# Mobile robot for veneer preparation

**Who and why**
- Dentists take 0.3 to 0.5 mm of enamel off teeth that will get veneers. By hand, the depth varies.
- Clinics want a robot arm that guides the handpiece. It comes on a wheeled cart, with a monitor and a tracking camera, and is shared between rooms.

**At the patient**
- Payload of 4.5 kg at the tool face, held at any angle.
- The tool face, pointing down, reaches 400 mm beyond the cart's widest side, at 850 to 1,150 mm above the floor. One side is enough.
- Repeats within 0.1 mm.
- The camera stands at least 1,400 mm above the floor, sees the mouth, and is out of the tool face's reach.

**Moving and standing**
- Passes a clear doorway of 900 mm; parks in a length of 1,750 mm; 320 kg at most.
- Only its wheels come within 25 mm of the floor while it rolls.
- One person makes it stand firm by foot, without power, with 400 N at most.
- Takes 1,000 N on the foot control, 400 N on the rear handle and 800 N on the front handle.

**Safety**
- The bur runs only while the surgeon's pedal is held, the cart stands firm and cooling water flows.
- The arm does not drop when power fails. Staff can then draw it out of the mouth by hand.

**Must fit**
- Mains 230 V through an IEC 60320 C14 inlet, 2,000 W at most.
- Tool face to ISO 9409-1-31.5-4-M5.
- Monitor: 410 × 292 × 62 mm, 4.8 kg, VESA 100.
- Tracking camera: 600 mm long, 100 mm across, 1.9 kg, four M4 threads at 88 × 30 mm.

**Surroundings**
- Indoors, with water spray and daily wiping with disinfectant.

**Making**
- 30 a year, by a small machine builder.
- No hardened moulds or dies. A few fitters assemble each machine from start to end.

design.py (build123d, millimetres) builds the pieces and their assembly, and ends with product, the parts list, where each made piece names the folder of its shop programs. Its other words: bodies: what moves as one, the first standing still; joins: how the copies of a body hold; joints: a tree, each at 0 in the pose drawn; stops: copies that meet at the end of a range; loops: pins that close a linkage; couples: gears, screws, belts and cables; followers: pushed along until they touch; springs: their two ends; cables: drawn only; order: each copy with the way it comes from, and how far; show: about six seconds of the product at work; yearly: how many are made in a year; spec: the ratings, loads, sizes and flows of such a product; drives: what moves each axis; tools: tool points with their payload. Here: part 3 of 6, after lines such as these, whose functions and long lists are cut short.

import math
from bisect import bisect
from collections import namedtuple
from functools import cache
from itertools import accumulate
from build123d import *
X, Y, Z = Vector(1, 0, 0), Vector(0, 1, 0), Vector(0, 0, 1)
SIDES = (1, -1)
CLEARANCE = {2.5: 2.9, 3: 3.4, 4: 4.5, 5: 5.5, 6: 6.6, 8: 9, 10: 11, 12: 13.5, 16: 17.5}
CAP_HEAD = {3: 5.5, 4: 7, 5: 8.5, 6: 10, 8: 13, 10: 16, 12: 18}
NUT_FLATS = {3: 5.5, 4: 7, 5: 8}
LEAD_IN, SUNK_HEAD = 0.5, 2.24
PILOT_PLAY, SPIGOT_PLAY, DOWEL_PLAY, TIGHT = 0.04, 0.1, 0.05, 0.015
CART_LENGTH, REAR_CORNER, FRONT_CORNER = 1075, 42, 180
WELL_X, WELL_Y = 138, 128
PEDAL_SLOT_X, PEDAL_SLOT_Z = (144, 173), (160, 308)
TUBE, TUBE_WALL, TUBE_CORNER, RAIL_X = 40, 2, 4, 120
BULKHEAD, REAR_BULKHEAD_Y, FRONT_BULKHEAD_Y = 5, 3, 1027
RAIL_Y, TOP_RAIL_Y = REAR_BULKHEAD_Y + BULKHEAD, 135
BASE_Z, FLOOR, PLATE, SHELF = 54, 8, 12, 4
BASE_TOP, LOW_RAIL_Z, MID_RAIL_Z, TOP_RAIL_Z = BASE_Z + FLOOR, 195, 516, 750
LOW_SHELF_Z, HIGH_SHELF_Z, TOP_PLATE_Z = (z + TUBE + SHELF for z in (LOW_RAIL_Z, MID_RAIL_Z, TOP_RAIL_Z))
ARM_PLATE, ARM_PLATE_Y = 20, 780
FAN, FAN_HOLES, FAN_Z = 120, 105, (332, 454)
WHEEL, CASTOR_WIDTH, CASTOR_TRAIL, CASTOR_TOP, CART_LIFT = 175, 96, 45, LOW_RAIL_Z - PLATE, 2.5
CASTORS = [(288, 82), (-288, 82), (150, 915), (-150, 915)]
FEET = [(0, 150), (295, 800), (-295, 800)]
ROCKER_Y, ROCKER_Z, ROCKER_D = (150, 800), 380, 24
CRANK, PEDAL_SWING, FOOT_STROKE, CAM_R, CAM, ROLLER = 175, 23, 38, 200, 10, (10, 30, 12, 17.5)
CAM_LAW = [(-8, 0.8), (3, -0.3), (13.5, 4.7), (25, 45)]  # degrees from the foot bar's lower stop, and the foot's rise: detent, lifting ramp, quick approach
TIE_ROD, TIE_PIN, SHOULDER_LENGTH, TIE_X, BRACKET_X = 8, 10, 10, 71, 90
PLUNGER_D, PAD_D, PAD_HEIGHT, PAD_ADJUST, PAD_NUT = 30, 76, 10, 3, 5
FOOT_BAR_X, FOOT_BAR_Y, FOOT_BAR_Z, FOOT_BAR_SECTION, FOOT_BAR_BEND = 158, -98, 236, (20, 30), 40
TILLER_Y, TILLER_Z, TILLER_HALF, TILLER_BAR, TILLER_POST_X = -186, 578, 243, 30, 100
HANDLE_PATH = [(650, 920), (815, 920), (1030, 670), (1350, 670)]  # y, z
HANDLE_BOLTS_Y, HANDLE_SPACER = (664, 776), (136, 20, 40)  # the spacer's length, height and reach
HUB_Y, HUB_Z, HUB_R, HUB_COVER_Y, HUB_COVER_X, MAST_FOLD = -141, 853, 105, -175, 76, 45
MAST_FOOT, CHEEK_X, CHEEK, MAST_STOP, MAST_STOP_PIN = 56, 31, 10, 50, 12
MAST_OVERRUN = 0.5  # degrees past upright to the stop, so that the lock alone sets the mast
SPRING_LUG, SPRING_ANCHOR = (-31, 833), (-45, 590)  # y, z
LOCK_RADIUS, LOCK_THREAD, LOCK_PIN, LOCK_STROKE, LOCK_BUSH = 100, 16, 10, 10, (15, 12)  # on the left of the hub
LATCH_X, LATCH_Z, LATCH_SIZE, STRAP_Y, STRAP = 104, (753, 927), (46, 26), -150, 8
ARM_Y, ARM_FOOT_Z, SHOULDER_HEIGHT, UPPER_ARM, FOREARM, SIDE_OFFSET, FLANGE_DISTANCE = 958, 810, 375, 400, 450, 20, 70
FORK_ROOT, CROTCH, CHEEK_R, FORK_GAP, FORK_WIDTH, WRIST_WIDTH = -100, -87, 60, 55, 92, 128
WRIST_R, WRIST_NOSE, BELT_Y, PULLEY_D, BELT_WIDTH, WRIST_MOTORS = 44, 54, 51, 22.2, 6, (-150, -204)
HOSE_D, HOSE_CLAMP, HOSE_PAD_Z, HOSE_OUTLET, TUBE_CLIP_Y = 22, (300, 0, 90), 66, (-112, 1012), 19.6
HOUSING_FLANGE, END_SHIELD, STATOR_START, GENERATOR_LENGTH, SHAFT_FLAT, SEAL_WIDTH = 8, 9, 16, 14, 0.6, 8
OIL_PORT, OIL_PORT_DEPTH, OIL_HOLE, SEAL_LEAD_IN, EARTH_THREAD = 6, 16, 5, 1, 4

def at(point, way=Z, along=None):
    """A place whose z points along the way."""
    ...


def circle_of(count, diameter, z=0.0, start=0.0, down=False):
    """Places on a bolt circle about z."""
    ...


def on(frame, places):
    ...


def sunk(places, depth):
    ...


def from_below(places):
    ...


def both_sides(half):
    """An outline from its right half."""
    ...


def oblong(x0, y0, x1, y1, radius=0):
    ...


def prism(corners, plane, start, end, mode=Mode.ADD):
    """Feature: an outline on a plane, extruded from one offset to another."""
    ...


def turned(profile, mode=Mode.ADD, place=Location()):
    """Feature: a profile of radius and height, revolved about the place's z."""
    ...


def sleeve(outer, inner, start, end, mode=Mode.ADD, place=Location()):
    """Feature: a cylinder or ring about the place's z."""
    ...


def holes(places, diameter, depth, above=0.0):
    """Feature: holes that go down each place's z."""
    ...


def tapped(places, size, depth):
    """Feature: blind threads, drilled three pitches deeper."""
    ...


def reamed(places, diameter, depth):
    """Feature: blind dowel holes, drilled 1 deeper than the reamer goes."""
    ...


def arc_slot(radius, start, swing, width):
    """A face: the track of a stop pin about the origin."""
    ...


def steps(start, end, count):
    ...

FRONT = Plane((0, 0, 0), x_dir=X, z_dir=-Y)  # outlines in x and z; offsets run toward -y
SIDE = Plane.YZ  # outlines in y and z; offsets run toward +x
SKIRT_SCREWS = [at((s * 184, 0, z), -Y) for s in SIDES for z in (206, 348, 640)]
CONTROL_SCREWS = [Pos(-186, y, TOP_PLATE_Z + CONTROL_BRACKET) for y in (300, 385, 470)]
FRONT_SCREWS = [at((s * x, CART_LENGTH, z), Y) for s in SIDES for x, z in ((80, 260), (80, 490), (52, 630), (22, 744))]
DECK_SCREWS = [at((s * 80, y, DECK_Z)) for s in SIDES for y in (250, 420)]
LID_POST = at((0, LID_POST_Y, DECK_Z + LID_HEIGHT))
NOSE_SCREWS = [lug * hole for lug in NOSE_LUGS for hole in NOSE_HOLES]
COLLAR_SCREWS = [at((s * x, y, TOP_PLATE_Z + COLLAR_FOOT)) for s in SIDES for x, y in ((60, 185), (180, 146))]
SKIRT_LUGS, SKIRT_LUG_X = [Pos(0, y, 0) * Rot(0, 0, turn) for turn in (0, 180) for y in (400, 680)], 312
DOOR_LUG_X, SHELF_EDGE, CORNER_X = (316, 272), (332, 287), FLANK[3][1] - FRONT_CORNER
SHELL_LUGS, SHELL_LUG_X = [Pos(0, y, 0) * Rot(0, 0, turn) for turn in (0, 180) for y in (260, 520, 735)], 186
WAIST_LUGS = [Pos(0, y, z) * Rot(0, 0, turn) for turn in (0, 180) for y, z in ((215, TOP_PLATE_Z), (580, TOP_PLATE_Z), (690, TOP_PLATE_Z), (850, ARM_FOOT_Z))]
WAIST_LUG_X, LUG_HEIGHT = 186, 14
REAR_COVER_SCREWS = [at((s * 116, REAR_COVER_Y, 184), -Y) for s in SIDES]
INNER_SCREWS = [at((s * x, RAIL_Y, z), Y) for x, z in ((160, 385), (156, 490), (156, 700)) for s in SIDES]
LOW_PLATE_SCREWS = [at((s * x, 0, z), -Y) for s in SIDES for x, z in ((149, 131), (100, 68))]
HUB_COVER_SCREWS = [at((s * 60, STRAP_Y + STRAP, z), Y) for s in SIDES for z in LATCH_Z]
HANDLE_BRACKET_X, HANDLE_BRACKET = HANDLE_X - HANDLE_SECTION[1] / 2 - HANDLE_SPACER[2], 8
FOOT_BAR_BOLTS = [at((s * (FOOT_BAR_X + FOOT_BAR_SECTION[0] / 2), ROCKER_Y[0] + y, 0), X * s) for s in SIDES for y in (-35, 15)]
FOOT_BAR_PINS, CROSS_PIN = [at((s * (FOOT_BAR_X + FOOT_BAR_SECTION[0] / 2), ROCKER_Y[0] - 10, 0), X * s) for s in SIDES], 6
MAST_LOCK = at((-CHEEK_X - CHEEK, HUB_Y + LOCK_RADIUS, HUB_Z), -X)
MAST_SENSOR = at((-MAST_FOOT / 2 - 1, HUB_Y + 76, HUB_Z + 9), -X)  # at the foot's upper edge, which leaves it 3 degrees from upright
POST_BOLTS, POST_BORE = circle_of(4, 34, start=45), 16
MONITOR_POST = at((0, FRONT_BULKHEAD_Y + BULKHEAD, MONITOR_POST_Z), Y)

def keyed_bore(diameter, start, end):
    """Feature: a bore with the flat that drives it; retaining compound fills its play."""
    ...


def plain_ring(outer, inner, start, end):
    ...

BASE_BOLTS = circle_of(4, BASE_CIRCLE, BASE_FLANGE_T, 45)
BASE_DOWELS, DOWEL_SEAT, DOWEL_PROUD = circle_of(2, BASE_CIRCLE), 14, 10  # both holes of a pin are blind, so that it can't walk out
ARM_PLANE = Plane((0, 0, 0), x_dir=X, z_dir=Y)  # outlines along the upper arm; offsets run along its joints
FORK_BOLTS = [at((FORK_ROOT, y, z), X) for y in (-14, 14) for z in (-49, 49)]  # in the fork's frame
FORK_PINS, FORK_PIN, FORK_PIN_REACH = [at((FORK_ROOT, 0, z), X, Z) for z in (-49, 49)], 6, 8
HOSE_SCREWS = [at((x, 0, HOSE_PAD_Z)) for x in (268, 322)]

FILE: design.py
def make_hose_bracket():
    """It holds the supply hose's end, and the coupling for the handpiece, above the forearm. The water tube clips into its side."""
    x, _, z = HOSE_CLAMP
    with BuildPart() as bracket:
        prism(oblong(242, -14, 334, 14, 8), Plane.XY, HOSE_PAD_Z, HOSE_PAD_Z + 5)
        prism([(-14, HOSE_PAD_Z), (14, HOSE_PAD_Z), (21, z - 8), (21, z + 21, 20.5), (-21, z + 21, 20.5), (-21, z - 8)], SIDE, x - 9, x + 9)
        prism([(244, HOSE_PAD_Z + 2), (258, HOSE_PAD_Z + 2), (256, HOSE_PAD_Z + 16, 2), (246, HOSE_PAD_Z + 16, 2)], FRONT, -13, 13)
        holes([at((x + 9, 0, z), X)], HOSE_D + 2.2, 18)
        holes([at((x + 9, TUBE_CLIP_Y, z), X)], 4.1, 18)
        holes(sunk(HOSE_SCREWS, -5), CLEARANCE[4], 5)
    return bracket.part


# ---------------------------------------------------------------- wrist

ON_BEND, ON_ROLL = at((0, 0, 0), Y), at((0, 0, 0), X)  # z along the wrist's two axes
BEND_FLANGE, BEND_PILOT, BEND_OUTPUT = 80, 64, 38  # the flat reducer's diameters
BEND_REAR, BEND_SEAT, BEND_FRONT, BEND_FACE, BEND_SHIELD, BEND_FLOOR = -39.5, -35, -24, -21, 2.5, 5  # and its faces, along the bend's axis; then the thickness of its shield and of the housing's floor
BEND_CASE_HOLES, BEND_OUTPUT_HOLES = circle_of(6, 74, BEND_REAR, 30, down=True), circle_of(6, 27, BEND_FACE, 30)
BEND_CASE_BOLTS, BEND_OUTPUT_BOLTS = on(ON_BEND, sunk(BEND_CASE_HOLES, -BEND_SHIELD)), on(ON_BEND, sunk(BEND_OUTPUT_HOLES, -BEND_FLOOR))
WRIST_SEAL = (78, 84, 2)  # bore, outside and depth of its groove
CARRIER_BOLTS = on(ON_BEND, circle_of(4, 47, 31, 45))
ROLL_CASE_BOLTS = on(ON_ROLL, circle_of(4, 46.5, WRIST_NOSE + 5, 45))
ROLL_OUTPUT_HOLES = circle_of(4, 12, WRIST_NOSE + 8)
FLANGE_BOLTS = on(ON_ROLL, sunk(ROLL_OUTPUT_HOLES, -4))
TOOL_BOLTS = on(ON_ROLL, circle_of(4, 31.5, FLANGE_DISTANCE, 45))  # ISO 9409-1-31.5-4-M5
TOOL_DOWEL = ON_ROLL * Pos(0, 15.75, FLANGE_DISTANCE)
MOTOR_FACE, MOTOR_PLATE, TONGUE = 40, 4, 22
MOTOR_PLACES = [at((x, s * MOTOR_FACE, 0), Y * s) for x, s in zip(WRIST_MOTORS, (-1, 1))]
MOTOR_BOLTS = circle_of(4, 42, MOTOR_PLATE, 45)
PLATE_BOLTS = [at((FORK_ROOT - TONGUE / 2, s * (MOTOR_FACE + MOTOR_PLATE), z), Y * s) for s in (-1, 1) for z in (-15, 15)]
CHEEK_SCREWS = [at((x, s * FORK_WIDTH / 2, z), Y * s) for s in (-1, 1) for x, z in ((-52, 42), (-52, -42), (49, 0))]
FORK_EARTH = at((FORK_ROOT, 35, 34), -X)
CARRIER_BEARING, PINION_BEARING = (35, 55, 10, 42), (8, 16, 5, 10.6)
CHEEK_OUTLINE = [(FORK_ROOT, -55), (-CHEEK_R / 2, -CHEEK_R, 200), (CHEEK_R, -CHEEK_R, CHEEK_R), (CHEEK_R, CHEEK_R, CHEEK_R), (-CHEEK_R / 2, CHEEK_R, 200), (FORK_ROOT, 55)]


def make_wrist_fork():
    half = FORK_WIDTH / 2
    with BuildPart() as fork:
        prism(CHEEK_OUTLINE, ARM_PLANE, -half, half)
        prism(oblong(-MOTOR_FACE, -24, MOTOR_FACE, 24, 2), SIDE, FORK_ROOT - TONGUE, FORK_ROOT)
        prism(oblong(CROTCH, -FORK_GAP / 2, 100, FORK_GAP / 2, 8.5), Plane.XY, -70, 70, Mode.SUBTRACT)
        holes([at((0, -half, 0), -Y)], BEND_FLANGE + 1, half + BEND_SEAT)
        holes([at((0, -half, 0), -Y)], BEND_PILOT, half)
        holes([at((0, half, 0), Y)], CARRIER_BEARING[1] + PILOT_PLAY, half)
        holes(on(ON_BEND, sunk(BEND_CASE_HOLES, BEND_SEAT - BEND_REAR)), 3, 11)
        reamed(from_below(FORK_PINS), FORK_PIN + DOWEL_PLAY, FORK_PIN_REACH + 0.5)
        holes(sunk(FORK_BOLTS, FORK_ROOT - CROTCH), CLEARANCE[5], CROTCH - FORK_ROOT)
        tapped(sunk(PLATE_BOLTS, MOTOR_PLATE), 4, 9)
        tapped(CHEEK_SCREWS, 4, 9)
        tapped([FORK_EARTH], EARTH_THREAD, 8)
    return fork.part


def make_wrist_cover():
    """The same on both cheeks; the belt runs under it."""
    # It and the fork are bedded in sealant, which isn't drawn
    height = (WRIST_WIDTH - FORK_WIDTH) / 2
    screws = [at((p.position.X, p.position.Z, height)) for p in CHEEK_SCREWS[:3]]
    with BuildPart() as cover:
        prism([(FORK_ROOT + 0.5, -55), *CHEEK_OUTLINE[1:-1], (FORK_ROOT + 0.5, 55)], Plane.XY, 0, height)
        fillet(cover.edges().group_by(Axis.Z)[-1].filter_by(lambda e: e.center().X > FORK_ROOT + 1), 14)
        prism(oblong(FORK_ROOT + 20, -70, FORK_ROOT + 21.5, 70), Plane.XY, height - 1, height, Mode.SUBTRACT)
        prism([(FORK_ROOT, -32), (-40, -32), (-20, -41), (41, -41, 40), (41, 41, 40), (-20, 41), (-40, 32), (FORK_ROOT, 32)], Plane.XY, 0, height - 4, Mode.SUBTRACT)
        holes(screws, 9, height - 7)
        holes(screws, CLEARANCE[4], height)
    return cover.part


def motor_plate(place):
    x = place.position.X
    with BuildPart() as plate:
        prism(oblong(x - 22, -22, FORK_ROOT - 3, 22, 3), Plane.XY, 0, MOTOR_PLATE)
        holes([at((x, 0, MOTOR_PLATE))], 22.4, MOTOR_PLATE)
        holes(on(Pos(x, 0, 0), MOTOR_BOLTS), CLEARANCE[3], MOTOR_PLATE)
        for p in PLATE_BOLTS[:2]:  # slots, to tension the belt
            prism(oblong(p.position.X - 4, p.position.Z - 2.25, p.position.X + 4, p.position.Z + 2.25, 2.25), Plane.XY, 0, MOTOR_PLATE, Mode.SUBTRACT)
    return plate.part


def make_bend_motor_plate():
    return motor_plate(MOTOR_PLACES[0])


def make_roll_motor_plate():
    return motor_plate(MOTOR_PLACES[1])


def make_wrist_housing():
    half = FORK_GAP / 2 - 0.5
    with BuildPart() as housing:
        prism([(-WRIST_R, -WRIST_R, WRIST_R), (22, -WRIST_R, 50), (WRIST_R, -half - 2), (WRIST_R, half + 2), (22, WRIST_R, 50), (-WRIST_R, WRIST_R, WRIST_R)], ARM_PLANE, -half, half)
        sleeve(53, 0, WRIST_R - 1, WRIST_NOSE, place=ON_ROLL)
        holes([at((0, half, 0), Y)], 40, half - BEND_FACE - BEND_FLOOR)
        holes([at((0, -half, 0), -Y)], BEND_PILOT + 2, half + BEND_FRONT + 0.5)
        holes([at((0, -half, 0), -Y)], BEND_OUTPUT, half + BEND_FACE)
        for s in SIDES:
            sleeve(WRIST_SEAL[1], WRIST_SEAL[0], half - WRIST_SEAL[2], half, Mode.SUBTRACT, at((0, 0, 0), Y * s))
        holes([at((WRIST_NOSE, 0, 0), X)], 40, WRIST_NOSE - 23)
        holes([at((WRIST_NOSE, 0, 0), X)], 26, WRIST_NOSE - 14)
        holes(BEND_OUTPUT_BOLTS, CLEARANCE[4], BEND_FLOOR)
        tapped(sunk(CARRIER_BOLTS, 4), 3, 6)
        tapped(sunk(ROLL_CASE_BOLTS, 5), 3, 8)
    return housing.part


def wrist_seal():
    """Bought. It stands on z = 0 in its groove, stretched by 1%, and its lip is drawn 0.3 into the cheek that it sweeps."""
    inner, outer, lip = WRIST_SEAL[0] / 2, WRIST_SEAL[1] / 2, WRIST_SEAL[2] + 0.8
    return round_part([(0.99 * inner, 0), (outer, 0), (outer, 1.2), (inner + 1.4, 1.2), (outer, lip - 0.3), (outer - 0.5, lip), (inner, 1.4), (0.99 * inner, 1.2)])


PINION_BACK, BEVEL_BEARINGS = 18, (21, 40)
BEVEL_COLLAR = (BEVEL_BEARINGS[0] + PINION_BEARING[2], BEVEL_BEARINGS[1])
BEVEL_FLATS = [(8, PINION_BACK + 1), (BELT_Y - 4.5, BELT_Y + 4.5)]


def make_bevel_carrier():
    """The wrist's second trunnion. The bevel shaft's bearings stop on its two inner shoulders. Built about z, from the wrist's centre."""
    pilot, journal, seat = (40 - PILOT_PLAY) / 2, CARRIER_BEARING[0] / 2, (PINION_BEARING[1] + PILOT_PLAY) / 2
    low, high = BEVEL_COLLAR
    with BuildPart() as carrier:
        turned([(seat + LEAD_IN, 21), (pilot - LEAD_IN, 21), (pilot, 21 + LEAD_IN), (pilot, 27), (27, 27), (27, 31), (19.5, 31), (19.5, 35), (journal, 35), (journal, 45 - LEAD_IN), (journal - LEAD_IN, 45),
                (seat + LEAD_IN, 45), (seat, 45 - LEAD_IN), (seat, high), (seat - 1, high), (seat - 1, low), (seat, low), (seat, 21 + LEAD_IN)])
        holes(circle_of(4, 47, 31, 45), CLEARANCE[3], 4)
    return carrier.part


def make_bevel_shaft():
    low, high = BEVEL_COLLAR
    with BuildPart() as shaft:
        turned([(0, 8), (3.5, 8), (4, 8.5), (4, low), (5.2, low), (5.2, high), (4, high), (4, BELT_Y + 4), (3.5, BELT_Y + 4.5), (0, BELT_Y + 4.5)])
        for start, end in BEVEL_FLATS:
            flatted_end(start, end)
    return shaft.part


def make_gear_spacer():
    """It lies between bearing and gear, and is faced to set the mesh."""
    with BuildPart() as spacer:
        sleeve(10.4, 8.1, 0, BEVEL_BEARINGS[0] - PINION_BACK)
    return spacer.part


def bevel_gear(hand):
    """Bought: spiral mitre gear, module 1, 20 teeth, of the right (1) or left (-1) hand; its cone's apex is the origin."""
    teeth, cone, twist = 20, 10 * math.sqrt(2), 18
    def tooth_section(share):
        scale = 0.995 - share * 3.8 / cone
        corners = [(w * s, h) for s in SIDES for w, h in ((0.85, -1.5), (0.73, 0), (0.26, 0.9))[::s]]
        return Rot(0, 0, hand * twist * share) * Wire.make_polygon([Vector(10 + h / math.sqrt(2), w, 10 - h / math.sqrt(2)) * scale for w, h in corners])
    with BuildPart() as gear:
        root = Vector(10 - 1.3 / math.sqrt(2), 10 + 1.3 / math.sqrt(2))
        toe = root * (1 - 4 / cone)
        turned([(0, toe.Y), (toe.X, toe.Y), (root.X, root.Y), (8, 12), (8, PINION_BACK), (0, PINION_BACK)])
        tooth = Solid.make_loft([tooth_section(share) for share in (1, 0.5, 0)])
        add([Rot(0, 0, 360 * k / teeth) * tooth for k in range(teeth)])
        keyed_bore(8, toe.Y, PINION_BACK)
    return gear.part


def pulley(flanged):
    """Bought: 3 mm pitch, 24 teeth; its middle plane is z = 0. The motors' have no flanges, so that a belt slides on and off them."""
    with BuildPart() as part:
        sleeve(25.5 if flanged else PULLEY_D, 0, -4.5, 4.5)
        if flanged:
            sleeve(30, PULLEY_D, -BELT_WIDTH / 2 - 0.5, BELT_WIDTH / 2 + 0.5, Mode.SUBTRACT)
        keyed_bore(8, -4.5, 4.5)
    return part.part


def belt(span):
    with BuildPart() as part:
        for radius, mode in ((PULLEY_D / 2 + 1.3, Mode.ADD), (PULLEY_D / 2, Mode.SUBTRACT)):
            prism(oblong(span - radius, -radius, radius, radius, radius), Plane.XY, -BELT_WIDTH / 2, BELT_WIDTH / 2, mode)
    return part.part


def flatted_end(start, end):
    prism(oblong(4 - SHAFT_FLAT, -5, 5, 5), Plane.XY, start, end, Mode.SUBTRACT)


def wrist_motor_case():
    """Bought: servo motor with brake and absolute encoder; its face is z = 0."""
    with BuildPart() as case:
        turned([(4.2, 2), (11, 2), (11, 0), (25, 0), (26, -1), (26, -58), (23, -60), (23, -77), (0, -77), (0, -56), (14.5, -56), (14.5, -8), (4.2, -8)])
        holes(sunk(MOTOR_BOLTS, MOTOR_PLATE), 3, 7)
    return case.part


def wrist_motor_rotor():
    with BuildPart() as part:
        turned([(0, -55), (14, -55), (14, -9), (4, -9), (4, BELT_Y + 4.5 - MOTOR_FACE), (0, BELT_Y + 4.5 - MOTOR_FACE)])
        flatted_end(BELT_Y - 4.5 - MOTOR_FACE, 20)
    return part.part


INPUT_BEARINGS = (-45, -40)


def bend_reducer():
    """Bought: a flat strain wave reducer as case, output and input. Its input comes loose and slides in at the open rear, which the input shield closes."""
    rim, hub, collar = BEND_OUTPUT / 2, BEND_FACE - 8.5, INPUT_BEARINGS[1] + PINION_BEARING[2]
    with BuildPart() as case:
        sleeve(BEND_FLANGE, BEND_OUTPUT + 0.6, BEND_REAR, BEND_SEAT)
        sleeve(BEND_PILOT - PILOT_PLAY, BEND_OUTPUT + 0.6, BEND_SEAT, BEND_FRONT)
        holes(BEND_CASE_HOLES, CLEARANCE[3], BEND_SEAT - BEND_REAR)
    with BuildPart() as out:
        turned([(0, BEND_FACE), (rim - 0.02 - LEAD_IN, BEND_FACE), (rim - 0.02, BEND_FACE - LEAD_IN), (rim - 0.02, BEND_REAR + 2), (rim - 1, BEND_REAR + 2), (rim - 1, hub), (0, hub)])
        holes(BEND_OUTPUT_HOLES, 4, 8)
    with BuildPart() as generator:
        turned([(0, hub - 0.5), (rim - 1.3, hub - 0.5), (rim - 1.3, collar + 0.5), (5.2, collar + 0.5), (5.2, collar), (4, collar), (4, -BELT_Y - 4), (3.5, -BELT_Y - 4.5), (0, -BELT_Y - 4.5)])
        flatted_end(-BELT_Y - 4.5, 4.5 - BELT_Y)
    return case.part, out.part, generator.part


def make_input_shield():
    """It closes the bend's reducer, and its two sealed bearings take the belt's pull."""
    pilot, seat, back = (BEND_OUTPUT + 0.6 - PILOT_PLAY) / 2, (PINION_BEARING[1] + PILOT_PLAY) / 2, BEND_REAR - BEND_SHIELD
    lip, mouth = INPUT_BEARINGS[0], INPUT_BEARINGS[1] + PINION_BEARING[2]
    with BuildPart() as shield:
        turned([(seat - 1, lip - 1), (11, lip - 1), (11, back), (BEND_FLANGE / 2, back), (BEND_FLANGE / 2, BEND_REAR), (pilot, BEND_REAR), (pilot, BEND_REAR + 1.2), (pilot - 0.3, BEND_REAR + 1.5),
                (11, BEND_REAR + 1.5), (11, mouth), (seat + LEAD_IN, mouth), (seat, mouth - LEAD_IN), (seat, lip), (seat - 1, lip)])
        holes(sunk(BEND_CASE_HOLES, -BEND_SHIELD), CLEARANCE[3], BEND_SHIELD)
    return shield.part


def roll_reducer():
    """Bought: a strain wave gearhead as case, output and input."""
    body, rim, rear, front, face = 40, 16, 24, WRIST_NOSE + 5, WRIST_NOSE + 8
    with BuildPart() as case:
        turned([(4.2, rear), (body / 2 - 0.02, rear), (body / 2 - 0.02, WRIST_NOSE), (26.5, WRIST_NOSE), (26.5, front), (rim + 0.3, front), (rim + 0.3, rear + 2), (4.2, rear + 2)])
        holes(on(ON_ROLL.inverse(), ROLL_CASE_BOLTS), CLEARANCE[3], front - WRIST_NOSE)
    with BuildPart() as out:
        turned([(0, face), (rim - 0.02, face), (rim - 0.02, rear + 2.5), (rim - 1, rear + 2.5), (rim - 1, rear + 8), (0, rear + 8)])
        holes(ROLL_OUTPUT_HOLES, 3, 8)
    with BuildPart() as generator:
        turned([(0, rear + 7.5), (rim - 1.3, rear + 7.5), (rim - 1.3, rear + 3), (4, rear + 3), (4, 8), (0, 8)])
        flatted_end(8, PINION_BACK)
    return case.part, out.part, generator.part


def make_tool_flange():
    """ISO 9409-1-31.5-4-M5; its own screws are sunk, so that the recess of 20 is free to its floor. Built about z, from the wrist's centre."""
    face, back = FLANGE_DISTANCE, WRIST_NOSE + 8
    with BuildPart() as flange:
        turned([(2.25, back), (16, back), (16, back - 1.6), (16.4, back - 2), (20, back - 2), (20, face - LEAD_IN), (20 - LEAD_IN, face), (10 + LEAD_IN, face), (10, face - LEAD_IN), (10, face - 4), (2.25, face - 4)])
        for bolt in on(ON_ROLL.inverse(), FLANGE_BOLTS):
            holes([bolt], CLEARANCE[3], 4)
            turned([(0, 0), (SUNK_HEAD * 3 / 2, 0), (0, -SUNK_HEAD * 3 / 2)], Mode.SUBTRACT, bolt)
        holes(on(ON_ROLL.inverse(), TOOL_BOLTS), 5, 10)
        holes([ON_ROLL.inverse() * TOOL_DOWEL], 5, 10)
    return flange.part


MOUNT_END, STUB_D, STUB_RECESS, STUB_COUNTERBORE = 90, 46, 6, 5.5
STUB_FACE = MOUNT_END + 3
STUB_BOLTS = sunk(on(ON_ROLL.inverse(), TOOL_BOLTS), FLANGE_DISTANCE - STUB_FACE)
STUB_PIN = ON_ROLL.inverse() * TOOL_DOWEL * Pos(0, 0, STUB_FACE - FLANGE_DISTANCE)

def make_tool_mount():
    face, recess, floor = FLANGE_DISTANCE, STUB_D / 2, MOUNT_END - STUB_RECESS
    with BuildPart() as mount:
        turned([(7, face), (20.03, face), (20.03, face - 6), (21, face - 7), (25.5, face - 7), (26, face - 6.5), (26, MOUNT_END - 1), (25, MOUNT_END), (recess + LEAD_IN, MOUNT_END), (recess, MOUNT_END - LEAD_IN), (recess, floor), (7, floor)])
        holes(STUB_BOLTS, CLEARANCE[5], STUB_FACE - face)
        holes([STUB_PIN], 5 + DOWEL_PLAY, STUB_FACE - face)
    return mount.part


def make_tool_stub():
    """The handpiece's holder is centred on its spigot, clocked by the flange's dowel, which stands out of it, and drawn on by an M10 screw."""
    radius, back = (STUB_D - PILOT_PLAY) / 2, MOUNT_END - STUB_RECESS
    with BuildPart() as stub:
        turned([(5, back), (radius - LEAD_IN, back), (radius, back + LEAD_IN), (radius, STUB_FACE - LEAD_IN), (radius - LEAD_IN, STUB_FACE), (10, STUB_FACE), (10, STUB_FACE + 2.5), (10 - LEAD_IN, STUB_FACE + 3), (5, STUB_FACE + 3)])
        holes(STUB_BOLTS, 9.5, STUB_COUNTERBORE)
        holes(STUB_BOLTS, CLEARANCE[5], STUB_FACE - back)
        holes([STUB_PIN], 5 + DOWEL_PLAY, STUB_FACE - back)
    return stub.part



def square_tube(length):
    """Along z, from 0."""
    half = TUBE / 2
    with BuildPart() as tube:
        prism(oblong(-half, -half, half, half, TUBE_CORNER), Plane.XY, 0, length)
        prism(oblong(TUBE_WALL - half, TUBE_WALL - half, half - TUBE_WALL, half - TUBE_WALL, TUBE_CORNER - TUBE_WALL), Plane.XY, 0, length, Mode.SUBTRACT)
    return tube.part


def make_long_rail():
    return square_tube(FRONT_BULKHEAD_Y - RAIL_Y)


def make_top_rail():
    return square_tube(FRONT_BULKHEAD_Y - TOP_RAIL_Y)


def make_lower_post():
    return square_tube(MID_RAIL_Z - LOW_RAIL_Z - TUBE)


def make_upper_post():
    return square_tube(TOP_RAIL_Z - MID_RAIL_Z - TUBE)


def make_leg():
    return square_tube(LOW_RAIL_Z - BASE_TOP)


def make_foot_beam():
    """It lies under the arm's rear posts, and leads their load out to the front feet."""
    return square_tube(2 * HANGER_X)


def make_cross_tube():
    return square_tube(2 * RAIL_X - TUBE)


def flat_holes(points, diameter, thickness):
    """Feature: holes through a plate that lies on XY."""
    holes([at((p[0], p[1], thickness)) for p in points], diameter, thickness)


def windows(thickness, *boxes, both=()):
    """Feature: oblong windows through a plate that lies on XY, some of them on both sides."""
    for box in (*boxes, *both, *((-x1, y0, -x0, y1) for x0, y0, x1, y1 in both)):
        prism(oblong(*box, 6), Plane.XY, 0, thickness, Mode.SUBTRACT)


def from_above(places):
    return [(p.position.X, p.position.Y) for p in places]


def from_behind(places):
    return [(p.position.X, p.position.Z) for p in places]


def lug_screws(lugs, x, z):
    return [lug * Pos(x, 0, z) for lug in lugs]


# Bought equipment: size, and the middle of its underside. Each is a plain case with two flanges and four screws
UNIT_FLANGE, SOCKET_RIM = 4, 3
UNITS = {"Arm controller": ((445, 365, 268), (0, 450, LOW_SHELF_Z)), "Isolation transformer": ((220, 260, 110), (190, 505, BASE_TOP)), "Backup battery": ((370, 330, 115), (-115, 505, BASE_TOP)),
         "Air regulator": ((50, 50, 90), (262, 565, LOW_SHELF_Z)),
         "Real-time computer": ((170, 180, 100), (-95, 300, HIGH_SHELF_Z)), "Display computer": ((170, 180, 100), (95, 300, HIGH_SHELF_Z)), "Power supply": ((110, 190, 60), (-125, 530, HIGH_SHELF_Z)),
         "Network switch": ((110, 70, 30), (-125, 710, HIGH_SHELF_Z)), "Handpiece driver": ((120, 90, 50), (120, 700, HIGH_SHELF_Z))}
INTERLOCK_SIZE, INTERLOCK_PLACE, INTERLOCK_STANDOFF, BOARD = (160, 90), Pos(16, 520, HIGH_SHELF_Z), 8, 1.6
INTERLOCK_HOLES = [Pos(x * (INTERLOCK_SIZE[0] / 2 - 5), y * (INTERLOCK_SIZE[1] / 2 - 5), 0) for x in SIDES for y in SIDES]


def unit_holes(size):
    return [Pos(x * (size[0] / 2 - 10), y * (size[1] / 2 + 8), UNIT_FLANGE) for x in SIDES for y in SIDES]


def unit_screw(place):
    """M5 in the base plate, M4 in the thinner shelves."""
    return 5 if place[2] < LOW_SHELF_Z else 4


def unit_screws(low, high):
    """The screws of the units that stand between two heights."""
    return [Pos(place) * hole for size, place in UNITS.values() if low <= place[2] <= high for hole in unit_holes(size)]


def equipment(size, place):
    wide, long, high = size
    with BuildPart() as unit:
        prism(oblong(-wide / 2, -long / 2, wide / 2, long / 2, 5), Plane.XY, 0, high)
        prism(oblong(-wide / 2, -long / 2 - 15, wide / 2, long / 2 + 15, 5), Plane.XY, 0, UNIT_FLANGE)
        holes(unit_holes(size), CLEARANCE[unit_screw(place)], UNIT_FLANGE)
        for x in steps(-0.3 * wide, 0.3 * wide, 1 + wide // 100):  # sockets
            prism(oblong(x - 8, high / 2 - 2, x + 8, high / 2 + 9, 2), FRONT, -long / 2 - SOCKET_RIM, -long / 2)
    return unit.part


def make_interlock_board():
    with BuildPart() as board:
        prism(oblong(-INTERLOCK_SIZE[0] / 2, -INTERLOCK_SIZE[1] / 2, INTERLOCK_SIZE[0] / 2, INTERLOCK_SIZE[1] / 2), Plane.XY, 0, BOARD)
        flat_holes(from_above(INTERLOCK_HOLES), 3.2, BOARD)
    return board.part


GUIDE_D, GUIDE_FLANGE, GUIDE_HEIGHT = 40, 8, 95
GUIDE_BOLTS = circle_of(3, 54, FLOOR + GUIDE_FLANGE, 90)
GUIDES = [Pos(x, y, BASE_Z) for x, y in FEET]
GUIDE_SCREWS = [guide * bolt for guide in GUIDES for bolt in GUIDE_BOLTS]
SKIRT_LUG_SCREWS = lug_screws(SKIRT_LUGS, SKIRT_LUG_X, BASE_TOP + LUG_HEIGHT)
LEGS_Y, EARTH_POINTS, ARM_EARTH = (290, 720), [Pos(x, 96, LOW_RAIL_Z) for x in (215, 240)], Pos(40, 915, LOW_RAIL_Z)
FOOT_BAR_DOWN = FOOT_BAR_Z - FOOT_BAR_SECTION[1] / 2
PEDAL_STOPS = [Pos(s * FOOT_BAR_X, 45, LOW_RAIL_Z) for s in SIDES]


def make_base_plate():
    """It is also the ballast. Its waist leaves the castors room to swivel."""
    with BuildPart() as plate:
        prism(both_sides([(110, RAIL_Y), (110, 262, 60), (328, 262, 20), (328, 836, 30), (262, 836, 30), (262, 756, 30)]), Plane.XY, 0, FLOOR)
        windows(FLOOR, (-278, 352, 50, 658), (100, 386, 280, 624), (-75, 200, 75, 300), (-75, 30, 75, 102))
        flat_holes(FEET, GUIDE_D + 0.4, FLOOR)
        flat_holes(from_above([*GUIDE_SCREWS, *unit_screws(BASE_TOP, BASE_TOP), *SKIRT_LUG_SCREWS]), 5, FLOOR)
    return plate.part


def make_rear_castor_beam():
    with BuildPart() as beam:
        prism(both_sides([(150, 14, 20), (250, 47, 40), (323, 47, 34), (323, 117, 34), (45, 117, 10), (45, 66, 14)]), Plane.XY, 0, PLATE)
        flat_holes(CASTORS[:2], 12, PLATE)
        flat_holes(from_above(EARTH_POINTS), 5, PLATE)
        flat_holes(from_above(PEDAL_STOPS), 8, PLATE)
    return beam.part


def make_front_castor_beam():
    (x, y), _ = CASTORS[2:]
    with BuildPart() as beam:
        prism(oblong(-x - 35, y - 35, x + 35, y + 35, 30), Plane.XY, 0, PLATE)
        flat_holes(CASTORS[2:], 12, PLATE)
        flat_holes(from_above([ARM_EARTH]), 5, PLATE)
    return beam.part


def make_low_shelf():
    with BuildPart() as shelf:
        prism(both_sides([(14, 214, 6), (14, 192, 6), (SHELF_EDGE[0], 192, 10), (SHELF_EDGE[0], 936, 10), (292, 936, 10), (292, 885, 10)]), Plane.XY, 0, SHELF)
        windows(SHELF, (-102, 668, 102, 850), (-96, 236, 96, 650), (234, 215, 298, 515), (234, 615, 298, 690), (-298, 215, -234, 690),
                both=[(240, 712, 312, 826), (240, 800, 304, 862), (150, 280, 212, 620), (150, 665, 218, 862)])
        flat_holes(from_above(SKIRT_LUG_SCREWS), 14, SHELF)  # with the doors off, a driver goes through these
        flat_holes(from_above(unit_screws(LOW_SHELF_Z, LOW_SHELF_Z)), 4, SHELF)
    return shelf.part


def make_high_shelf():
    with BuildPart() as shelf:
        prism(oblong(-SHELF_EDGE[1], 180, SHELF_EDGE[1], 775, 10), Plane.XY, 0, SHELF)
        windows(SHELF, (-55, 578, 55, 750), (-90, 222, 90, 378), both=[(181, 204, 254, 465), (181, 490, 254, 750)])
        flat_holes(from_above(unit_screws(HIGH_SHELF_Z, HIGH_SHELF_Z)), 4, SHELF)
        flat_holes(from_above(on(INTERLOCK_PLACE, INTERLOCK_HOLES)), 3, SHELF)
    return shelf.part


# With the deck cover off, these screws are reached from above.
SHELL_SCREWS, WAIST_SCREWS = lug_screws(SHELL_LUGS, SHELL_LUG_X, TOP_PLATE_Z), lug_screws(WAIST_LUGS, WAIST_LUG_X, LUG_HEIGHT)
DECK_STANDOFFS = [Pos(p.position.X, p.position.Y, TOP_PLATE_Z) for p in (*DECK_SCREWS, LID_POST)]


def make_top_plate():
    with BuildPart() as plate:
        prism(oblong(-200, WELL_Y + 5, 200, ARM_PLATE_Y, 6), Plane.XY, 0, SHELF)
        windows(SHELF, (-90, 445, 90, 755), (-90, 272, 90, 398), (146, 290, 186, 490))
        flat_holes(from_above([*COLLAR_SCREWS, *CONTROL_SCREWS, *DECK_STANDOFFS, *(s for s in WAIST_SCREWS if s.position.Y < ARM_PLATE_Y)]), 4, SHELF)
        flat_holes(from_above(SHELL_SCREWS), CLEARANCE[4], SHELF)
    return plate.part


ARM_FOOT = Pos(0, ARM_Y, ARM_FOOT_Z)


def make_arm_plate():
    with BuildPart() as plate:
        prism(both_sides([(196, ARM_PLATE_Y), (196, CART_LENGTH - 9, 164)]), Plane.XY, 0, ARM_PLATE)
        flat_holes([(0, ARM_Y)], 150, ARM_PLATE)
        flat_holes(from_above(on(ARM_FOOT, BASE_BOLTS)), 12, ARM_PLATE)
        holes(on(Pos(0, ARM_Y, ARM_PLATE), BASE_DOWELS), 8, DOWEL_SEAT)
        tapped([Pos(x, y, ARM_PLATE) for x, y in from_above(WAIST_SCREWS) if y > ARM_PLATE_Y], 4, 9)
        tapped([Pos(x, y, ARM_PLATE) for x, y in from_above(NOSE_SCREWS)], 5, 11)
    return plate.part


FANS = [at((0, RAIL_Y, z), Y) for z in FAN_Z]
FAN_DEPTH = 41
FAN_BOLTS = circle_of(4, FAN_HOLES * math.sqrt(2), FAN_DEPTH, 45)
HANDLE_PAD = 8
TILLER_BOLTS = [at((s * TILLER_POST_X, RAIL_Y + HANDLE_PAD, TILLER_Z), Y) for s in SIDES]
FOOT_BAR_UP = ROCKER_Z - (ROCKER_Z - FOOT_BAR_DOWN - FOOT_BAR_SECTION[1]) / math.cos(math.radians(PEDAL_SWING)) + (ROCKER_Y[0] - REAR_BULKHEAD_Y) * math.tan(math.radians(PEDAL_SWING))


def make_rear_bulkhead():
    """The tops of its two slots stop the raised foot bar. The rear cover shuts its windows, so that the fans' air can't turn back."""
    with BuildPart() as plate:
        prism(both_sides([(114, BASE_Z), (164, 125, 10), (164, CASTOR_TOP, 4), (193, CASTOR_TOP, 4), (193, 660, 10), (170, 692, 10), (170, 728, 4), (58, 728, 4), (58, 700, 6)]), Plane.XY, 0, BULKHEAD)
        for s in SIDES:
            prism(oblong(s * PEDAL_SLOT_X[0], FOOT_BAR_DOWN - 6, s * PEDAL_SLOT_X[1], FOOT_BAR_UP, 3), Plane.XY, 0, BULKHEAD, Mode.SUBTRACT)
        windows(BULKHEAD, (-88, 82, 88, 140), (-88, 165, 88, 262), both=[(68, 280, 94, 400)])
        flat_holes(from_behind(FANS), FAN - 6, BULKHEAD)
        flat_holes(from_behind(fan * bolt for fan in FANS for bolt in FAN_BOLTS), 4, BULKHEAD)
        flat_holes(from_behind([*SKIRT_SCREWS, *REAR_COVER_SCREWS, *LOW_PLATE_SCREWS]), 5, BULKHEAD)
        flat_holes(from_behind(INNER_SCREWS), CLEARANCE[4], BULKHEAD)
        flat_holes(from_behind(TILLER_BOLTS), CLEARANCE[10], BULKHEAD)
    return plate.part


def make_handle_pad():
    """It doubles the bulkhead behind a post of the rear handle, and stands on the cross tube."""
    half = TILLER_Z - MID_RAIL_Z - TUBE
    with BuildPart() as pad:
        prism(oblong(-35, -half, 35, half, 4), Plane.XY, 0, HANDLE_PAD)
        flat_holes([(0, 0)], CLEARANCE[10], HANDLE_PAD)
    return pad.part


def make_front_bulkhead():
    with BuildPart() as plate:
        prism(oblong(-RAIL_X - TUBE / 2, LOW_RAIL_Z, RAIL_X + TUBE / 2, TOP_RAIL_Z + TUBE, 4), Plane.XY, 0, BULKHEAD)
        windows(BULKHEAD, (-66, 215, 66, 600), (-92, 280, 92, 470), (-92, 510, 92, 600), (-36, 580, 36, 668))
        flat_holes(from_behind([MONITOR_POST]), POST_BORE, BULKHEAD)
        flat_holes(from_behind(FRONT_SCREWS), 5, BULKHEAD)
        flat_holes(from_behind(on(MONITOR_POST, POST_BOLTS)), CLEARANCE[6], BULKHEAD)
    return plate.part


def make_hub_cheek():
    """Drawn in y and z. The mast's stop pin runs in its slot; the left one's ear holds the mast's lock and sensor."""
    rear, ear = STRAP_Y + STRAP, HUB_Y + LOCK_RADIUS + 15
    with BuildPart() as cheek:
        prism([(rear, 943), (rear, HUB_Z + 32, 6), (HUB_Y - 27, HUB_Z + 16, 20), (HUB_Y - 27, HUB_Z - 16, 20), (rear, HUB_Z - 32, 6), (rear, 738), (-112, 738, 6), (-112, 545, 20), (-72, 506, 20), (REAR_BULKHEAD_Y, 506),
               (REAR_BULKHEAD_Y, 700), (-58, 756, 30), (-62, 810, 20), (ear, HUB_Z - 16, 14), (ear, HUB_Z + 15, 14), (-82, 884, 20), (-114, 943, 8)], Plane.XY, 0, CHEEK)
        windows(CHEEK, (-90, 612, -22, 700), (-66, 524, -22, 574))
        flat_holes([(HUB_Y, HUB_Z)], 12.1, CHEEK)
        flat_holes([SPRING_ANCHOR], 8, CHEEK)
        flat_holes([tuple(MAST_LOCK.position)[1:]], LOCK_THREAD, CHEEK)
        flat_holes([tuple(MAST_SENSOR.position)[1:]], SENSOR_D, CHEEK)
        prism(Pos(HUB_Y, HUB_Z) * arc_slot(MAST_STOP, MAST_OVERRUN, -MAST_FOLD - MAST_OVERRUN, MAST_STOP_PIN + 0.2), Plane.XY, 0, CHEEK, Mode.SUBTRACT)
    return cheek.part


def make_hub_strap():
    with BuildPart() as strap:
        prism(oblong(-LATCH_X - 16, -12, LATCH_X + 16, 12, 4), Plane.XY, 0, STRAP)
        flat_holes([(s * LATCH_X, 0) for s in SIDES], 5, STRAP)
        flat_holes([(p.position.X, 0) for p in HUB_COVER_SCREWS[::2]], CLEARANCE[4], STRAP)
    return strap.part


def make_handle_bracket():
    z = HANDLE_PATH[0][1]
    with BuildPart() as bracket:
        prism([(ARM_PLATE_Y + 4, ARM_FOOT_Z), (ARM_PLATE_Y + 90, ARM_FOOT_Z), (HANDLE_BOLTS_Y[1] + 20, z + 15, 12), (HANDLE_BOLTS_Y[0] - 15, z + 15, 10), (HANDLE_BOLTS_Y[0] - 15, z - 16, 10), (ARM_PLATE_Y + 4, ARM_FOOT_Z + 20, 10)], Plane.XY, 0, HANDLE_BRACKET)
        flat_holes([(y, z) for y in HANDLE_BOLTS_Y], CLEARANCE[10], HANDLE_BRACKET)
    return bracket.part


# The foot bar turns the rear rocker, and through the tie rod the front one. Three cams bring the feet to the floor, and lift the cart off its wheels: 340 N on the bar.
# The rollers then pass the cams' crests, and the cart's weight holds the bar on its two stop screws, which are set to 2.4 degrees past the crests. The detent runs on a little further.
# A toe lifts the bar over the crests with 105 N. A spring on each plunger then raises the feet 35 clear of the floor, and keeps them up.
ROCKERS = [Pos(0, y, ROCKER_Z) for y in ROCKER_Y]
TIE_Z, ROLLER_Z = ROCKER_Z - CRANK, ROCKER_Z - CAM_R
BRACKET, BUSH_D, BUSH_FLANGE, END_PLAY, HUB_HALF = 10, ROCKER_D + 3, 1.5, 0.5, 22
PEDAL_ARM_X, CRANK_X = FOOT_BAR_X + FOOT_BAR_SECTION[0] / 2, TIE_X + (SHOULDER_LENGTH + PLATE) / 2
HANGER_X = FEET[1][0] - CAM / 2 - END_PLAY - BUSH_FLANGE - BRACKET
SENSOR_D, SENSOR_LENGTH, SENSOR_GAP = 8, 30, 1
SENSOR = ROCKERS[0] * at((CRANK_X + PLATE / 2 + SENSOR_GAP, 12.5, -130), X)  # at the crank's edge, which leaves it 1.3 degrees from the stop, short of the crests


def make_rocker_bracket():
    """Its seat is bored after welding, in line with its neighbour's, and in one set-up with the hangers'."""
    with BuildPart() as bracket:
        prism(both_sides([(26, LOW_RAIL_Z - ROCKER_Z + 6), (26, 26, 25)]), Plane.XY, 0, BRACKET)
        flat_holes([(0, 0)], BUSH_D, BRACKET)
        flat_holes([(SENSOR.position.Y - ROCKER_Y[0], SENSOR.position.Z - ROCKER_Z)], SENSOR_D, BRACKET)
    return bracket.part


def make_rocker_hanger():
    """It caps an end of the foot beam, and carries the front rocker right beside a cam."""
    with BuildPart() as hanger:
        prism(both_sides([(26, -26, 25), (26, MID_RAIL_Z - ROCKER_Z + 6, 4)]), Plane.XY, 0, BRACKET)
        flat_holes([(0, 0)], BUSH_D, BRACKET)
        flat_holes([(0, MID_RAIL_Z - TUBE / 2 - ROCKER_Z)], 14, BRACKET)  # it vents the beam
    return hanger.part


def rocker_shaft(pins):
    half, radius = max(map(abs, pins)) + PLATE / 2 + 2, ROCKER_D / 2
    with BuildPart() as shaft:
        turned([(0, -half), (radius - 1, -half), (radius, 1 - half), (radius, half - 1), (radius - 1, half), (0, half)])
        holes([at((radius, 0, z), X) for z in pins], CROSS_PIN, ROCKER_D)
    return shaft.part


REAR_PINS_X, FRONT_PINS_X = [FEET[0][0], CRANK_X, -CRANK_X, *(s * (PEDAL_ARM_X + PLATE / 2) for s in SIDES)], [CRANK_X, FEET[1][0], FEET[2][0]]


def make_rear_rocker_shaft():
    return rocker_shaft(REAR_PINS_X)


def make_front_rocker_shaft():
    return rocker_shaft(FRONT_PINS_X)


def rocker_hub(thickness=PLATE):
    """Feature: the bore and cross hole of a lever on a rocker shaft."""
    flat_holes([(0, 0)], ROCKER_D + PILOT_PLAY, thickness)
    holes([at((HUB_HALF, 0, thickness / 2), X)], CROSS_PIN, 2 * HUB_HALF)


def make_shaft_collar():
    with BuildPart() as collar:
        prism(oblong(-HUB_HALF, -HUB_HALF, HUB_HALF, HUB_HALF, 16), Plane.XY, 0, PLATE)
        rocker_hub()
    return collar.part


def make_crank():
    with BuildPart() as crank:
        prism(both_sides([(12, -CRANK - 12, 11), (HUB_HALF, -20, 30), (HUB_HALF, HUB_HALF, 16)]), Plane.XY, 0, PLATE)
        rocker_hub()
        flat_holes([(0, -CRANK)], 8, PLATE)
    return crank.part


CAM_CLAMP_HOLES = [(8, -168), (0, -36)]


def cam_outline():
    """The path of the roller's centre, closed round the hub, less the roller's radius."""
    def spot(turn, rise):
        return Vector(0, rise - CAM_R).rotate(Axis.Z, turn)
    track = [Edge.make_three_point_arc(spot(*a), spot((a[0] + b[0]) / 2, (a[1] + b[1]) / 2), spot(*b)) for a, b in zip(CAM_LAW, CAM_LAW[1:])]
    hub = HUB_HALF + ROLLER[1] / 2
    back = Wire.make_polygon([spot(*CAM_LAW[-1]), (hub, -20), (hub, hub), (-hub, hub), (-hub, -20), spot(*CAM_LAW[0])], close=False)
    face = Face(Wire([*track, *back.edges()]).offset_2d(-ROLLER[1] / 2))
    return face.fillet_2d(10, face.vertices())


def make_foot_cam():
    with BuildPart() as cam:
        prism(cam_outline(), Plane.XY, 0, CAM)
        prism([(-3, -150, 6), (34, -150, 6), (15, -54, 6), (-7, -54, 6)], Plane.XY, 0, CAM, Mode.SUBTRACT)
        flat_holes(CAM_CLAMP_HOLES, CLEARANCE[8], CAM)
        rocker_hub(CAM)
    return cam.part


def make_pedal_arm():
    """Two screws hold the foot bar on it, and a pin keeps it from shifting in their holes."""
    drop = ROCKER_Z - FOOT_BAR_Z
    with BuildPart() as arm:
        prism([(-55, -drop - 14, 10), (28, -drop - 14, 10), (HUB_HALF, -20, 30), (HUB_HALF, HUB_HALF, 16), (-HUB_HALF, HUB_HALF, 16), (-HUB_HALF, -40, 60), (-55, -drop + 14, 20)], Plane.XY, 0, PLATE)
        prism([(-30, 24 - drop, 6), (14, 24 - drop, 6), (10, -38, 6), (-9, -38, 6)], Plane.XY, 0, PLATE, Mode.SUBTRACT)
        rocker_hub()
        flat_holes([(p.position.Y - ROCKER_Y[0], -drop) for p in FOOT_BAR_BOLTS[:2]], CLEARANCE[8], PLATE)
        flat_holes([(FOOT_BAR_PINS[0].position.Y - ROCKER_Y[0], -drop)], CROSS_PIN, PLATE)
    return arm.part


def make_tie_rod():
    length = ROCKER_Y[1] - ROCKER_Y[0]
    with BuildPart() as rod:
        prism(oblong(-11, -11, length + 11, 11, 11), Plane.XY, 0, TIE_ROD)
        flat_holes([(0, 0), (length, 0)], TIE_PIN + 0.1, TIE_ROD)
    return rod.part


PLUNGER_FOOT, PLUNGER_TOP, PAD_STUD = PAD_HEIGHT + PAD_ADJUST + PAD_NUT, ROLLER_Z + 22, 23
FORK_SLOT, FORK_FLOOR, SEAT_PIN_Z = ROLLER[2] + 0.4, ROLLER_Z - ROLLER[1] / 2 - 1.5, ROLLER_Z - 24
FOOT_SPRING_D, FOOT_SPRING_WIRE, FOOT_SPRING_COILS, FOOT_SPRING_FREE, SPRING_SEAT = 44, 2.6, 10, 190, 2  # 46 N with the feet up, 71 N with them down
FOOT_SPRING_Z = (BASE_TOP + GUIDE_FLANGE, SEAT_PIN_Z - CROSS_PIN / 2 - SPRING_SEAT)


def make_foot_spring():
    with BuildPart() as spring:
        sleeve(FOOT_SPRING_D, FOOT_SPRING_D - 2 * FOOT_SPRING_WIRE, 0, FOOT_SPRING_Z[1] - FOOT_SPRING_Z[0])
    return spring.part


def make_spring_seat():
    """The spring presses it up against a pin in the plunger."""
    with BuildPart() as seat:
        sleeve(FOOT_SPRING_D + 4, PLUNGER_D + 0.6, 0, SPRING_SEAT)
    return seat.part


def make_plunger():
    """Its fork holds the roller, and straddles the cam, which keeps it from turning."""
    radius = PLUNGER_D / 2 - 0.02
    with BuildPart() as plunger:
        turned([(0, PLUNGER_FOOT), (radius - 1, PLUNGER_FOOT), (radius, PLUNGER_FOOT + 1), (radius, PLUNGER_TOP - LEAD_IN), (radius - LEAD_IN, PLUNGER_TOP), (0, PLUNGER_TOP)])
        prism(oblong(-FORK_SLOT / 2, -20, FORK_SLOT / 2, 20), Plane.XY, FORK_FLOOR, PLUNGER_TOP, Mode.SUBTRACT)
        holes([at((radius, 0, ROLLER_Z), X)], ROLLER[0], PLUNGER_D)
        holes([at((radius, 0, SEAT_PIN_Z), X)], CROSS_PIN, PLUNGER_D)
        tapped([at((0, 0, PLUNGER_FOOT), -Z)], 10, 20)
    return plunger.part


def make_foot_guide():
    """Greased."""
    bore, body = PLUNGER_D / 2, GUIDE_D / 2
    with BuildPart() as guide:
        turned([(bore + LEAD_IN, 0), (body - LEAD_IN, 0), (body, LEAD_IN), (body, FLOOR), (32, FLOOR), (32, FLOOR + GUIDE_FLANGE), (body - 1, FLOOR + GUIDE_FLANGE), (body - 1, GUIDE_HEIGHT - 2),
                (body - 2, GUIDE_HEIGHT), (bore + LEAD_IN, GUIDE_HEIGHT), (bore, GUIDE_HEIGHT - LEAD_IN), (bore, LEAD_IN)])
        holes(GUIDE_BOLTS, CLEARANCE[5], GUIDE_FLANGE)
    return guide.part


def foot_pad():
    """Bought, and rigid. Its stud and lock nut set the cart's lift. The three carry the whole cart, and their friction holds 550 N m about the vertical."""
    with BuildPart() as pad:
        turned([(0, 0), (PAD_D / 2, 0), (PAD_D / 2, PAD_HEIGHT, 2), (5, PAD_HEIGHT), (5, PAD_HEIGHT + PAD_STUD), (0, PAD_HEIGHT + PAD_STUD)])
    return pad.part


AXLE = at((0, -CASTOR_TRAIL, WHEEL / 2), X)
CASTOR_BODY_X, CASTOR_HEIGHT = 15, CASTOR_TOP - CART_LIFT


def castor_stem():
    with BuildPart() as stem:
        turned([(0, 110), (8, 110), (8, WHEEL + 1), (22, WHEEL + 1), (22, CASTOR_HEIGHT), (6, CASTOR_HEIGHT), (6, CASTOR_HEIGHT + PLATE), (0, CASTOR_HEIGHT + PLATE)])
    return stem.part


def castor_body():
    with BuildPart() as body:
        sleeve(WHEEL - 5, 12.1, -CASTOR_BODY_X, CASTOR_BODY_X, place=AXLE)
        sleeve(2 * CASTOR_BODY_X - 0.5, 0, 100, WHEEL + 1)
        prism(oblong(-150, 0, -60, 38), SIDE, -20, 20, Mode.SUBTRACT)
        holes([at((0, 0, WHEEL + 1))], 16.1, WHEEL - 108)
    return body.part


def braked_castor_body():
    """Its pedal lies between and above the wheels, and turns inside their swing."""
    with BuildPart() as body:
        add(castor_body())
        prism(oblong(-121, 164, -50, 174, 3), SIDE, 1 - CASTOR_BODY_X, CASTOR_BODY_X - 1)
    return body.part


def castor_wheels():
    half, radius, inner = CASTOR_WIDTH / 2, WHEEL / 2, CASTOR_BODY_X + 1
    wheel = [(6, inner), (radius, inner, 3), (radius, half - 8, 10), (radius - 30, half, 60), (0, half)]
    with BuildPart() as wheels:
        turned([*wheel, *((c[0], -c[1], *c[2:]) for c in wheel[::-1])], place=AXLE)
        for s in SIDES:  # the seams of its hub caps
            sleeve(WHEEL + 2, WHEEL - 3, *sorted((s * (half - 18), s * (half - 17))), Mode.SUBTRACT, AXLE)
    return wheels.part


SPRING_WAY = Vector(0, SPRING_LUG[0] - SPRING_ANCHOR[0], SPRING_LUG[1] - SPRING_ANCHOR[1])
SPRING_PLACE = at((0, *SPRING_ANCHOR), SPRING_WAY)


def spring_eye(z):
    sleeve(18, 0, -5, 5, place=at((0, 0, z), X))
    holes([at((6, 0, z), X)], 8.1, 12)


def gas_spring_barrel():
    with BuildPart() as barrel:
        turned([(0, 6), (4, 6), (4, 11), (9, 11), (9, 140), (4.05, 140), (4.05, 15), (0, 15)])
        spring_eye(0)
    return barrel.part


def gas_spring_rod():
    with BuildPart() as rod:
        sleeve(8, 0, 91, SPRING_WAY.length - 6)
        spring_eye(SPRING_WAY.length)
    return rod.part


def lock_body():
    """Bought: an indexing plunger, with its spring inside. The cheek's outer face is z = 0."""
    with BuildPart() as body:
        sleeve(LOCK_THREAD, 0, -CHEEK, 24)
        hexagon(19, 0, 6)
        holes([Pos(0, 0, 24)], LOCK_PIN + 0.02, 24 + CHEEK)
    return body.part


def lock_pin():
    """It holds the mast upright against 300 N at the camera with 2.2 kN, and the gas spring's brake keeps it still within the pin's play."""
    tip, radius = MAST_FOOT / 2 - CHEEK_X - CHEEK + 1 - LOCK_STROKE, LOCK_PIN / 2 - 0.02
    return round_part([(0, tip), (radius - 1, tip), (radius, tip + 2), (radius, 24), (10, 24), (10, 34), (15, 38), (15, 46, 4), (0, 46)])


# ---------------------------------------------------------------- standard and catalogue parts

@cache
def screw(standard, size, length):
    """Its head bears on z = 0; a countersunk head's top lies there."""
    if standard == "ISO10642":
        with BuildPart() as part:
            turned([(0, -length), (size * 0.39, -length), (size / 2, size * 0.11 - length), (size / 2, (1 - SUNK_HEAD) * size / 2), (SUNK_HEAD * size / 2, 0), (0, 0)])
            hexagon(size * 0.65, -0.35 * size, 0, Mode.SUBTRACT)
        return part.part
    head, high = {"ISO4762": (CAP_HEAD.get(size), size), "ISO7380": (1.9 * size - 0.9 * (size == 6), 0.55 * size), "TAPPING": (8, 3.5)}[standard]
    crown = [(head / 2, high * 0.9), (head * 0.45, high)] if standard == "ISO4762" else [(head / 2, high * 0.15), (head * 0.42, high * 0.55), (head * 0.22, high)]
    tip = [(0.4, -length), (size / 2, 0.8 * size - length)] if standard == "TAPPING" else [(size * 0.39, -length), (size / 2, size * 0.11 - length)]
    with BuildPart() as part:
        turned([(0, -length), *tip, (size / 2, 0), (head / 2, 0), *crown, (0, high)])
        hexagon(size * (0.8 if standard == "ISO4762" else 0.6), high * 0.45, high, Mode.SUBTRACT)
    return part.part


def hexagon(across, start, end, mode=Mode.ADD):
    """Feature: a hexagon about z."""
    prism([(p.position.X, p.position.Y) for p in circle_of(6, across / math.cos(math.pi / 6))], Plane.XY, start, end, mode)


def nut(across, bore, high):
    with BuildPart() as part:
        hexagon(across, 0, high)
        holes([Pos(0, 0, high)], bore, high)
    return part.part


def standoff(size, length, stud):
    """Hexagonal, with a stud below z = 0 and a thread in its top."""
    with BuildPart() as part:
        hexagon(NUT_FLATS[size], 0, length)
        sleeve(size, 0, -stud, 0)
        holes([Pos(0, 0, length)], size, min(length - 1.5, 12))
    return part.part


def shoulder_screw(length):
    """ISO 7379, 10 x M8; its shoulder bears on z = 0."""
    with BuildPart() as part:
        turned([(0, -11), (4, -11), (4, 0), (4.99, 0), (4.99, length), (8, length), (8, length + 7), (0, length + 7)])
        hexagon(5, length + 3, length + 7, Mode.SUBTRACT)
    return part.part


def oil_plug():
    with BuildPart() as part:
        sleeve(OIL_PORT, 0, -OIL_PORT, 0)
        hexagon(3, -3, 0, Mode.SUBTRACT)
    return part.part


def diamond_pin(size, seat, proud):
    """Its upper part bears only across the line to the round pin, which is its x."""
    with BuildPart() as pin:
        prism(both_sides([(0.11 * size, -0.53 * size), (0.35 * size, 0), (0.11 * size, 0.53 * size)]), Plane.XY, seat, seat + proud)
        sleeve(size, 0, 0, seat + proud, Mode.INTERSECT)
        sleeve(size + 2 * TIGHT, 0, 0, seat)
    return pin.part


def bearing_inner(sizes):
    return plain_ring(sizes[3], sizes[0], 0, sizes[2])


def bearing_outer(sizes):
    return plain_ring(sizes[1], sizes[3] + 0.5, 0, sizes[2])


def round_part(profile):
    with BuildPart() as part:
        turned(profile)
    return part.part
